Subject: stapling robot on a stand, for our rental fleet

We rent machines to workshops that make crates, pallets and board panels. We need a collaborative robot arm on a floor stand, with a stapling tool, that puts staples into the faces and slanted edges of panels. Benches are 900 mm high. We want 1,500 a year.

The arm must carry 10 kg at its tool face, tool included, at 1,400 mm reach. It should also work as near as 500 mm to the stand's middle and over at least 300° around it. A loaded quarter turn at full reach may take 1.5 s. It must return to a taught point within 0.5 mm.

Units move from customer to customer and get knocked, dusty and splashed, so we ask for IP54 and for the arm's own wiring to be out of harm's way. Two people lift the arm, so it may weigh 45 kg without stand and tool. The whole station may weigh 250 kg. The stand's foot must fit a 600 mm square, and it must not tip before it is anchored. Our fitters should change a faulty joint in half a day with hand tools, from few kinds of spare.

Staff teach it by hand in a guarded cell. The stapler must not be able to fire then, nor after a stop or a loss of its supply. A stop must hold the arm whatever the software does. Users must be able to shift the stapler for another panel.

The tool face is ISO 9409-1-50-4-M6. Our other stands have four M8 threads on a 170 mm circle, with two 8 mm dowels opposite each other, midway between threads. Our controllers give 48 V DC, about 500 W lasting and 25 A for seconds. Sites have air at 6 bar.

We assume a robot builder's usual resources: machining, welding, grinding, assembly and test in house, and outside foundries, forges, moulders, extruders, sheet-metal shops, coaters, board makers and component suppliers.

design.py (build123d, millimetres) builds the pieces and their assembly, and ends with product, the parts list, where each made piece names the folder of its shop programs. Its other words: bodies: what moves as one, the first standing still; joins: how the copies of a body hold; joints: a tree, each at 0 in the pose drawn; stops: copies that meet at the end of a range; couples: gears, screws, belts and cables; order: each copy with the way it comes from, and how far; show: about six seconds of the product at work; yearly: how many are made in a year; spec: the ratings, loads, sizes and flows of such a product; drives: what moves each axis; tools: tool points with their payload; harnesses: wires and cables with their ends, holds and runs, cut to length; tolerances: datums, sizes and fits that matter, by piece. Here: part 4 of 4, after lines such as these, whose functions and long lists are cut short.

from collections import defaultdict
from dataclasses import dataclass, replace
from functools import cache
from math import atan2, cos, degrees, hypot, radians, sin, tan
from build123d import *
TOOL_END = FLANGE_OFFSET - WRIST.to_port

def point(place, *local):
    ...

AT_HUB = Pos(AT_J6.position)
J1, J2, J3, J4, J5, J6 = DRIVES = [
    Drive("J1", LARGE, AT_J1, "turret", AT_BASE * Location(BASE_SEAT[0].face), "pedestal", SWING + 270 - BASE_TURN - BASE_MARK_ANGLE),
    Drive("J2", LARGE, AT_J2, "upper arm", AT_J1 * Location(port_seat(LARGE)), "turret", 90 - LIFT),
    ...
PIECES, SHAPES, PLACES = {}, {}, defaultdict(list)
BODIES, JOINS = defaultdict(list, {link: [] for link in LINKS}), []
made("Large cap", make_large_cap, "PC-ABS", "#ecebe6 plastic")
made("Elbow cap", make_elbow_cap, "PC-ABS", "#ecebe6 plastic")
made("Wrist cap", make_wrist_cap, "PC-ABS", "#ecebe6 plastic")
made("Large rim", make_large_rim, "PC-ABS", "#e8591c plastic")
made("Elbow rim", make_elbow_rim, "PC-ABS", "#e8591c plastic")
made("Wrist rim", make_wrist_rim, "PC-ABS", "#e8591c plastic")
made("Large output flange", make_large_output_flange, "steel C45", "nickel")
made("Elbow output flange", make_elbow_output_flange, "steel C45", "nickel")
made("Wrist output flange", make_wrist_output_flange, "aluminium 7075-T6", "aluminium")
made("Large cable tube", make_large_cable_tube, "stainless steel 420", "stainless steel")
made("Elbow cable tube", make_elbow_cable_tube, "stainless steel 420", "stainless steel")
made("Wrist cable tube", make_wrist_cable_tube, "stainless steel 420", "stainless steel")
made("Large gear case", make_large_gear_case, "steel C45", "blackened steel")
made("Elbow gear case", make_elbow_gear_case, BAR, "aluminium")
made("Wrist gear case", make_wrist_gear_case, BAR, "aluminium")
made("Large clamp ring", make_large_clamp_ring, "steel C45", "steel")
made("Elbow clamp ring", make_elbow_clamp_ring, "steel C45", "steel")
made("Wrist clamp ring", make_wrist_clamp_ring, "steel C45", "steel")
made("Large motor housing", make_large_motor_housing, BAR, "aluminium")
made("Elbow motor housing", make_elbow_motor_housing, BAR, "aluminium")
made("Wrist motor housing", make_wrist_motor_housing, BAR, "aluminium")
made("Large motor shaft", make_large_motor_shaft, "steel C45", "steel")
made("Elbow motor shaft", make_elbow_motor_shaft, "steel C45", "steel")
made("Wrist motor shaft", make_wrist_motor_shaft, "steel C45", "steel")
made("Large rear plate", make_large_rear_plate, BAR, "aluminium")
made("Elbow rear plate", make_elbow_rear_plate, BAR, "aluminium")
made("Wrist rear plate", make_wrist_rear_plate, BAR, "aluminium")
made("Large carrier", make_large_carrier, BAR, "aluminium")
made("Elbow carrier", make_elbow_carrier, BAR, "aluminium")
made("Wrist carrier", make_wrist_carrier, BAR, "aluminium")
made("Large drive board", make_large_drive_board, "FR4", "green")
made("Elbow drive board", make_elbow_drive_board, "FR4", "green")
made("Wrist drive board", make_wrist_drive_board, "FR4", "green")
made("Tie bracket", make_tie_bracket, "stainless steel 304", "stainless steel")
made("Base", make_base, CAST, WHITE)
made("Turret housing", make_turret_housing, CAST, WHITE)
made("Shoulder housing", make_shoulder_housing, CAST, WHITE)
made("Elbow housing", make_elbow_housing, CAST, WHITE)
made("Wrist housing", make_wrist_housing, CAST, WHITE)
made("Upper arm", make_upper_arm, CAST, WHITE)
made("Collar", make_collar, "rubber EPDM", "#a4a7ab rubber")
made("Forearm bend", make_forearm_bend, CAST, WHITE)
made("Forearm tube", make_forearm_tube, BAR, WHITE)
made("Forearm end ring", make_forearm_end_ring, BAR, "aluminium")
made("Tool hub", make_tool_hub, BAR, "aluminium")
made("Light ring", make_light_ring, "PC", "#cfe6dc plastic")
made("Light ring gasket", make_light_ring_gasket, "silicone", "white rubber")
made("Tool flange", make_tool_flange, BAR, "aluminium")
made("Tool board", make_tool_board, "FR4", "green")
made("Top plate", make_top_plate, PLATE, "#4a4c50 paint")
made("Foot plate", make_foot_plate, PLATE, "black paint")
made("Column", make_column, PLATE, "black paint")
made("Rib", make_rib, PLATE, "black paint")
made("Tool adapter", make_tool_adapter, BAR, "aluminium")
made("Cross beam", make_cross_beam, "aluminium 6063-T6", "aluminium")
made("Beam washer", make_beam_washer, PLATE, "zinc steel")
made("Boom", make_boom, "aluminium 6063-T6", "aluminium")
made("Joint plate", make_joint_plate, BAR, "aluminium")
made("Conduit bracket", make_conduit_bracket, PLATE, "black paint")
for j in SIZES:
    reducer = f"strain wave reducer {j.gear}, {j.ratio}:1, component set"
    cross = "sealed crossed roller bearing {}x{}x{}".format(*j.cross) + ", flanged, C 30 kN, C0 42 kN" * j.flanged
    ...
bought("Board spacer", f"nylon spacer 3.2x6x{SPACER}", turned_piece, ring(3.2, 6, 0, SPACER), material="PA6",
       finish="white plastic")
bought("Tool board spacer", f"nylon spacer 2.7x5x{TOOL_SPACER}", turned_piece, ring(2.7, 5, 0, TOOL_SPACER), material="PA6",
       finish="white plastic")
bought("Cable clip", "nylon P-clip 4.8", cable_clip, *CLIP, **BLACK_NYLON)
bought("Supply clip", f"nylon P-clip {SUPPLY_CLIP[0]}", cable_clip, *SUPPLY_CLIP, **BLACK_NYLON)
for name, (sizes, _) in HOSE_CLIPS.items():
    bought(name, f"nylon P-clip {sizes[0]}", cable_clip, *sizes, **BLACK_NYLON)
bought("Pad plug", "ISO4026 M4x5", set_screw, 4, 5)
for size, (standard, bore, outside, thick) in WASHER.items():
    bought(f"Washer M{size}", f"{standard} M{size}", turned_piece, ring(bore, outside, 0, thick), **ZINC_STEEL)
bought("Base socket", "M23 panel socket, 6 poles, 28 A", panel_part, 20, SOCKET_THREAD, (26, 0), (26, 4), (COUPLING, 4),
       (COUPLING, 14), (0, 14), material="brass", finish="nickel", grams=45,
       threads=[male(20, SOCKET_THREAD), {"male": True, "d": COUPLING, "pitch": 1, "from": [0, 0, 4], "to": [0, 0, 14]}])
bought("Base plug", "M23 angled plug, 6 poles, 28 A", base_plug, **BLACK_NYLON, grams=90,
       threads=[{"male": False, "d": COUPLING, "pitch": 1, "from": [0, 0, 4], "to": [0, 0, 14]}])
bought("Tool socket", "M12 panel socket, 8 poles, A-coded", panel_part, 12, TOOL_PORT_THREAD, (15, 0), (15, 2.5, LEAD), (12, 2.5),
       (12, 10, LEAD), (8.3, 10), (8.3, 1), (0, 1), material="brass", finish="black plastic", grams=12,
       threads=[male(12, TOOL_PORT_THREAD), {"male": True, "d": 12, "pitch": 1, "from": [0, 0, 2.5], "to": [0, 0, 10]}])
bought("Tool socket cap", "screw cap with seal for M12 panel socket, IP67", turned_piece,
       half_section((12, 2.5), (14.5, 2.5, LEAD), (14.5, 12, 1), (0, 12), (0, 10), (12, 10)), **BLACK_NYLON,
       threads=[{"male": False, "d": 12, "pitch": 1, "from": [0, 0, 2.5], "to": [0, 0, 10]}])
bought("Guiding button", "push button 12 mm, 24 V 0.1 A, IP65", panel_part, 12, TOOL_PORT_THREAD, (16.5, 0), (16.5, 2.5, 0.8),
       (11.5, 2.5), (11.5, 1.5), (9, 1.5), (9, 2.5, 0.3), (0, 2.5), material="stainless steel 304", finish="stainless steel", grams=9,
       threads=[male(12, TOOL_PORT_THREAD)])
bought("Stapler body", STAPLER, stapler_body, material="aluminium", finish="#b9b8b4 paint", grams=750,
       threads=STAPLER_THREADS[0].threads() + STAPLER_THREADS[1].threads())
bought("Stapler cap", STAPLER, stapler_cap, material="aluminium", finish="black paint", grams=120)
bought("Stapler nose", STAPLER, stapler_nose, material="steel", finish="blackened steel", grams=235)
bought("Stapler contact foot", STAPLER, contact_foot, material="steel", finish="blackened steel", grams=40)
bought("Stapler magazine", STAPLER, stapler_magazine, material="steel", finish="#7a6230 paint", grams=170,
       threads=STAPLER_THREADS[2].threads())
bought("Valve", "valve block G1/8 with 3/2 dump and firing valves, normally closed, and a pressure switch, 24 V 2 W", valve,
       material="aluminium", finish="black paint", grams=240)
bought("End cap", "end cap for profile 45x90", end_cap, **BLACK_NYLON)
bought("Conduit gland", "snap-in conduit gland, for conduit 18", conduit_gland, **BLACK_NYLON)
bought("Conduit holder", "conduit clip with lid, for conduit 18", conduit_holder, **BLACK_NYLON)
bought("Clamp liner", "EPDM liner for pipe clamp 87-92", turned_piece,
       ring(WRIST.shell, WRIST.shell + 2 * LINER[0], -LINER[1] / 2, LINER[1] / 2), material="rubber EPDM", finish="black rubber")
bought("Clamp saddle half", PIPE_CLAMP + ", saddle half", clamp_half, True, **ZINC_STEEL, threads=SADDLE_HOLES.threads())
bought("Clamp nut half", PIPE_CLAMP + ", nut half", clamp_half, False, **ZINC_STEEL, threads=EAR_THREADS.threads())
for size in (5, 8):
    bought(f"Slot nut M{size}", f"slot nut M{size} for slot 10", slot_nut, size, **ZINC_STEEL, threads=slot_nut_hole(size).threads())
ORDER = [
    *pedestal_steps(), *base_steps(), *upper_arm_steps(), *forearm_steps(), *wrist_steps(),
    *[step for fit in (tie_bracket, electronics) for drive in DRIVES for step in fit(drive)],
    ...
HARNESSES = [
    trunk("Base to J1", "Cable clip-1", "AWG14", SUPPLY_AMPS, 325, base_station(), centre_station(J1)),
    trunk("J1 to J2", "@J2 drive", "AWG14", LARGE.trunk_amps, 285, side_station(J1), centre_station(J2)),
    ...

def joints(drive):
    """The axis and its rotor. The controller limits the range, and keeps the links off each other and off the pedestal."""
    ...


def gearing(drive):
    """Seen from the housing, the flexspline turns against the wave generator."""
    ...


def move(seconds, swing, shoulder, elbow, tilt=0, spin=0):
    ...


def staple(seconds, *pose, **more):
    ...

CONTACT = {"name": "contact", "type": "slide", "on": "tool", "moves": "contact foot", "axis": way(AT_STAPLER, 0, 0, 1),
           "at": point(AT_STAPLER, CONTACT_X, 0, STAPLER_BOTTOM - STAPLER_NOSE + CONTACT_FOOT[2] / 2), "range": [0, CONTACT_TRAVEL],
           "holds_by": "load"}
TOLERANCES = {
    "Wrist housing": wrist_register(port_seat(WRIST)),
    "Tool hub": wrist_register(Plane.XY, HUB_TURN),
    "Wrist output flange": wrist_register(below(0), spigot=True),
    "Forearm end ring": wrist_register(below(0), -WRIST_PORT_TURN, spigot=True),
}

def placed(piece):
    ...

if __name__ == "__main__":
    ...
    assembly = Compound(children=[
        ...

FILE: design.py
        *placed("Large wave generator"),  # Large wave generator
        *placed("Large stator"),  # Large stator
        *placed("Large rotor"),  # Large rotor
        *placed("Large brake"),  # Large brake
        *placed("Large brake disc"),  # Large brake disc
        *placed("Large motor encoder ring"),  # Large motor encoder ring
        *placed("Large output encoder ring"),  # Large output encoder ring
        *placed("Large encoder reader"),  # Large encoder reader
        *placed("Large lip seal"),  # Large lip seal
        *placed("Large cap seal"),  # Large cap seal
        *placed("Large encoder shim"),  # Large encoder shim
        *placed("Large gap seal"),  # Large gap seal
        *placed("Large tube seal"),  # Large tube seal
        *placed("Large wave washer"),  # Large wave washer
        *placed("Large retaining ring"),  # Large retaining ring
        *placed("Large gap pad"),  # Large gap pad
        *placed("Large board bushing"),  # Large board bushing
        *placed("Bearing 6808 inner ring"),  # Bearing 6808 inner ring
        *placed("Bearing 6808 outer ring"),  # Bearing 6808 outer ring
        *placed("Bearing 6707 inner ring"),  # Bearing 6707 inner ring
        *placed("Bearing 6707 outer ring"),  # Bearing 6707 outer ring
        *placed("Bearing 6705 inner ring"),  # Bearing 6705 inner ring
        *placed("Bearing 6705 outer ring"),  # Bearing 6705 outer ring
        *placed("Elbow cross bearing inner ring"),  # Elbow cross bearing inner ring
        *placed("Elbow cross bearing outer ring"),  # Elbow cross bearing outer ring
        *placed("Elbow flexspline"),  # Elbow flexspline
        *placed("Elbow circular spline"),  # Elbow circular spline
        *placed("Elbow wave generator"),  # Elbow wave generator
        *placed("Elbow stator"),  # Elbow stator
        *placed("Elbow rotor"),  # Elbow rotor
        *placed("Elbow brake"),  # Elbow brake
        *placed("Elbow brake disc"),  # Elbow brake disc
        *placed("Elbow motor encoder ring"),  # Elbow motor encoder ring
        *placed("Elbow output encoder ring"),  # Elbow output encoder ring
        *placed("Elbow encoder reader"),  # Elbow encoder reader
        *placed("Elbow lip seal"),  # Elbow lip seal
        *placed("Elbow cap seal"),  # Elbow cap seal
        *placed("Elbow encoder shim"),  # Elbow encoder shim
        *placed("Elbow gap seal"),  # Elbow gap seal
        *placed("Elbow tube seal"),  # Elbow tube seal
        *placed("Elbow wave washer"),  # Elbow wave washer
        *placed("Elbow retaining ring"),  # Elbow retaining ring
        *placed("Elbow gap pad"),  # Elbow gap pad
        *placed("Elbow board bushing"),  # Elbow board bushing
        *placed("Bearing 6704 inner ring"),  # Bearing 6704 inner ring
        *placed("Bearing 6704 outer ring"),  # Bearing 6704 outer ring
        *placed("Wrist cross bearing inner ring"),  # Wrist cross bearing inner ring
        *placed("Wrist cross bearing outer ring"),  # Wrist cross bearing outer ring
        *placed("Wrist flexspline"),  # Wrist flexspline
        *placed("Wrist circular spline"),  # Wrist circular spline
        *placed("Wrist wave generator"),  # Wrist wave generator
        *placed("Wrist stator"),  # Wrist stator
        *placed("Wrist rotor"),  # Wrist rotor
        *placed("Wrist brake"),  # Wrist brake
        *placed("Wrist brake disc"),  # Wrist brake disc
        *placed("Wrist motor encoder ring"),  # Wrist motor encoder ring
        *placed("Wrist output encoder ring"),  # Wrist output encoder ring
        *placed("Wrist encoder reader"),  # Wrist encoder reader
        *placed("Wrist lip seal"),  # Wrist lip seal
        *placed("Wrist cap seal"),  # Wrist cap seal
        *placed("Wrist encoder shim"),  # Wrist encoder shim
        *placed("Wrist gap seal"),  # Wrist gap seal
        *placed("Wrist tube seal"),  # Wrist tube seal
        *placed("Wrist wave washer"),  # Wrist wave washer
        *placed("Wrist retaining ring"),  # Wrist retaining ring
        *placed("Wrist gap pad"),  # Wrist gap pad
        *placed("Wrist board bushing"),  # Wrist board bushing
        *placed("Bearing 6702 inner ring"),  # Bearing 6702 inner ring
        *placed("Bearing 6702 outer ring"),  # Bearing 6702 outer ring
        *placed("Board spacer"),  # Board spacer
        *placed("Tool board spacer"),  # Tool board spacer
        *placed("Cable clip"),  # Cable clip
        *placed("Supply clip"),  # Supply clip
        *placed("Hose clip"),  # Hose clip
        *placed("Pilot clip"),  # Pilot clip
        *placed("Pad plug"),  # Pad plug
        *placed("Washer M5"),  # Washer M5
        *placed("Washer M6"),  # Washer M6
        *placed("Washer M8"),  # Washer M8
        *placed("Base socket"),  # Base socket
        *placed("Base plug"),  # Base plug
        *placed("Tool socket"),  # Tool socket
        *placed("Tool socket cap"),  # Tool socket cap
        *placed("Guiding button"),  # Guiding button
        *placed("Stapler body"),  # Stapler body
        *placed("Stapler cap"),  # Stapler cap
        *placed("Stapler nose"),  # Stapler nose
        *placed("Stapler contact foot"),  # Stapler contact foot
        *placed("Stapler magazine"),  # Stapler magazine
        *placed("Valve"),  # Valve
        *placed("End cap"),  # End cap
        *placed("Conduit gland"),  # Conduit gland
        *placed("Conduit holder"),  # Conduit holder
        *placed("Clamp liner"),  # Clamp liner
        *placed("Clamp saddle half"),  # Clamp saddle half
        *placed("Clamp nut half"),  # Clamp nut half
        *placed("Slot nut M5"),  # Slot nut M5
        *placed("Slot nut M8"),  # Slot nut M8
        *placed("Dowel 8x20"),  # Dowel 8x20
        *placed("Screw M3x10"),  # Screw M3x10
        *placed("Screw M4x10"),  # Screw M4x10
        *placed("Screw M8x30"),  # Screw M8x30
        *placed("Screw M3x14"),  # Screw M3x14
        *placed("Screw M4x20"),  # Screw M4x20
        *placed("Set screw M2x4"),  # Set screw M2x4
        *placed("O-ring 90x1"),  # O-ring 90x1
        *placed("Screw M5x45"),  # Screw M5x45
        *placed("O-ring 86x1"),  # O-ring 86x1
        *placed("Screw M8x16"),  # Screw M8x16
        *placed("Screw M5x16"),  # Screw M5x16
        *placed("O-ring 24x1.5"),  # O-ring 24x1.5
        *placed("O-ring 30x1.5"),  # O-ring 30x1.5
        *placed("Screw M8x25"),  # Screw M8x25
        *placed("Screw M2x4"),  # Screw M2x4
        *placed("Screw M3x40"),  # Screw M3x40
        *placed("Set screw M3x5"),  # Set screw M3x5
        *placed("Dowel 5x16"),  # Dowel 5x16
        *placed("Screw M6x20"),  # Screw M6x20
        *placed("Dowel 4x12"),  # Dowel 4x12
        *placed("Screw M5x20"),  # Screw M5x20
        *placed("Screw M3x16"),  # Screw M3x16
        *placed("O-ring 67x1"),  # O-ring 67x1
        *placed("Screw M6x12"),  # Screw M6x12
        *placed("Screw M4x50"),  # Screw M4x50
        *placed("O-ring 19x1.5"),  # O-ring 19x1.5
        *placed("Screw M6x16"),  # Screw M6x16
        *placed("Screw M3x30"),  # Screw M3x30
        *placed("Screw M4x14"),  # Screw M4x14
        *placed("Dowel 3x10"),  # Dowel 3x10
        *placed("Screw M3x25"),  # Screw M3x25
        *placed("Dowel 4x6"),  # Dowel 4x6
        *placed("Screw M2.5x6"),  # Screw M2.5x6
        *placed("Screw M2.5x16"),  # Screw M2.5x16
        *placed("O-ring 55x1"),  # O-ring 55x1
        *placed("O-ring 14x1.5"),  # O-ring 14x1.5
        *placed("O-ring 20x1.5"),  # O-ring 20x1.5
        *placed("Screw M5x12"),  # Screw M5x12
        *placed("Screw M3x12"),  # Screw M3x12
        *placed("Button screw M2.5x10"),  # Button screw M2.5x10
        *placed("Button screw M3x8"),  # Button screw M3x8
        *placed("Button screw M2.5x6"),  # Button screw M2.5x6
        *placed("Screw M2x6"),  # Screw M2x6
        *placed("Button screw M8x16"),  # Button screw M8x16
        *placed("Screw M5x25"),  # Screw M5x25
        *placed("Button screw M8x22"),  # Button screw M8x22
        *placed("Screw M5x55"),  # Screw M5x55
        *placed("Dowel 6x12"),  # Dowel 6x12
        *placed("Screw M6x10"),  # Screw M6x10
        *placed("Screw M8x60"),  # Screw M8x60
        *placed("Button screw M4x8"),  # Button screw M4x8
    ])

product = {
    "name": "Six-axis collaborative arm, 10 kg, on a pedestal with a stapling tool",
    "yearly": 1500,
    "pieces": PIECES,
    "bodies": BODIES,
    "joins": JOINS,
    "joints": [*[joint for drive in DRIVES for joint in joints(drive)], CONTACT],
    "stops": [{"joint": "contact", "at": end, "between": ["Stapler contact foot-1", "Stapler nose-1"]} for end in CONTACT["range"]],
    "couples": [gearing(drive) for drive in DRIVES],
    "drives": [{"joint": d.name, "by": [d.part["stator"], d.part["rotor"]], "rated": d.size.torque[0], "peak": d.size.torque[1],
                "speed": d.size.speed, "brake": True} for d in DRIVES],
    # The stapling tool takes up 5 kg of the payload.
    "tools": [{"on": "Tool flange-1", "at": point(AT_HUB, 0, 0, -TOOL_END), "payload_kg": 10}],
    "harnesses": HARNESSES,
    "tolerances": TOLERANCES,
    "order": ORDER,
    "show": [
        *staple(0.8, 0, 8, 10), move(0.7, 0, -10, 15), move(1.5, -80, -20, 35, spin=90), *staple(0.5, -80, -12, 45, spin=90),
        move(0.5, -80, -20, 35, spin=90),
        move(1.3, -50, -10, 20, spin=-90), *staple(0.5, -50, -2, 29, spin=-90), move(0.9, -35, -15, 25, tilt=-60, spin=-90),
        move(1.3, 0, 0, 0),
    ],
    # It stands by itself; at work four M16 anchors hold the foot plate, and these are not drawn
    # 175 kg for the pedestal and 5 kg for tool and conduit are estimates.
    "spec": {"grams": 220000, "volts": 48, "watts": 500, "ip": 54, "mates": [["Tool flange-1", "PCD 50"], ["Base-1", "PCD 170"]]},
}
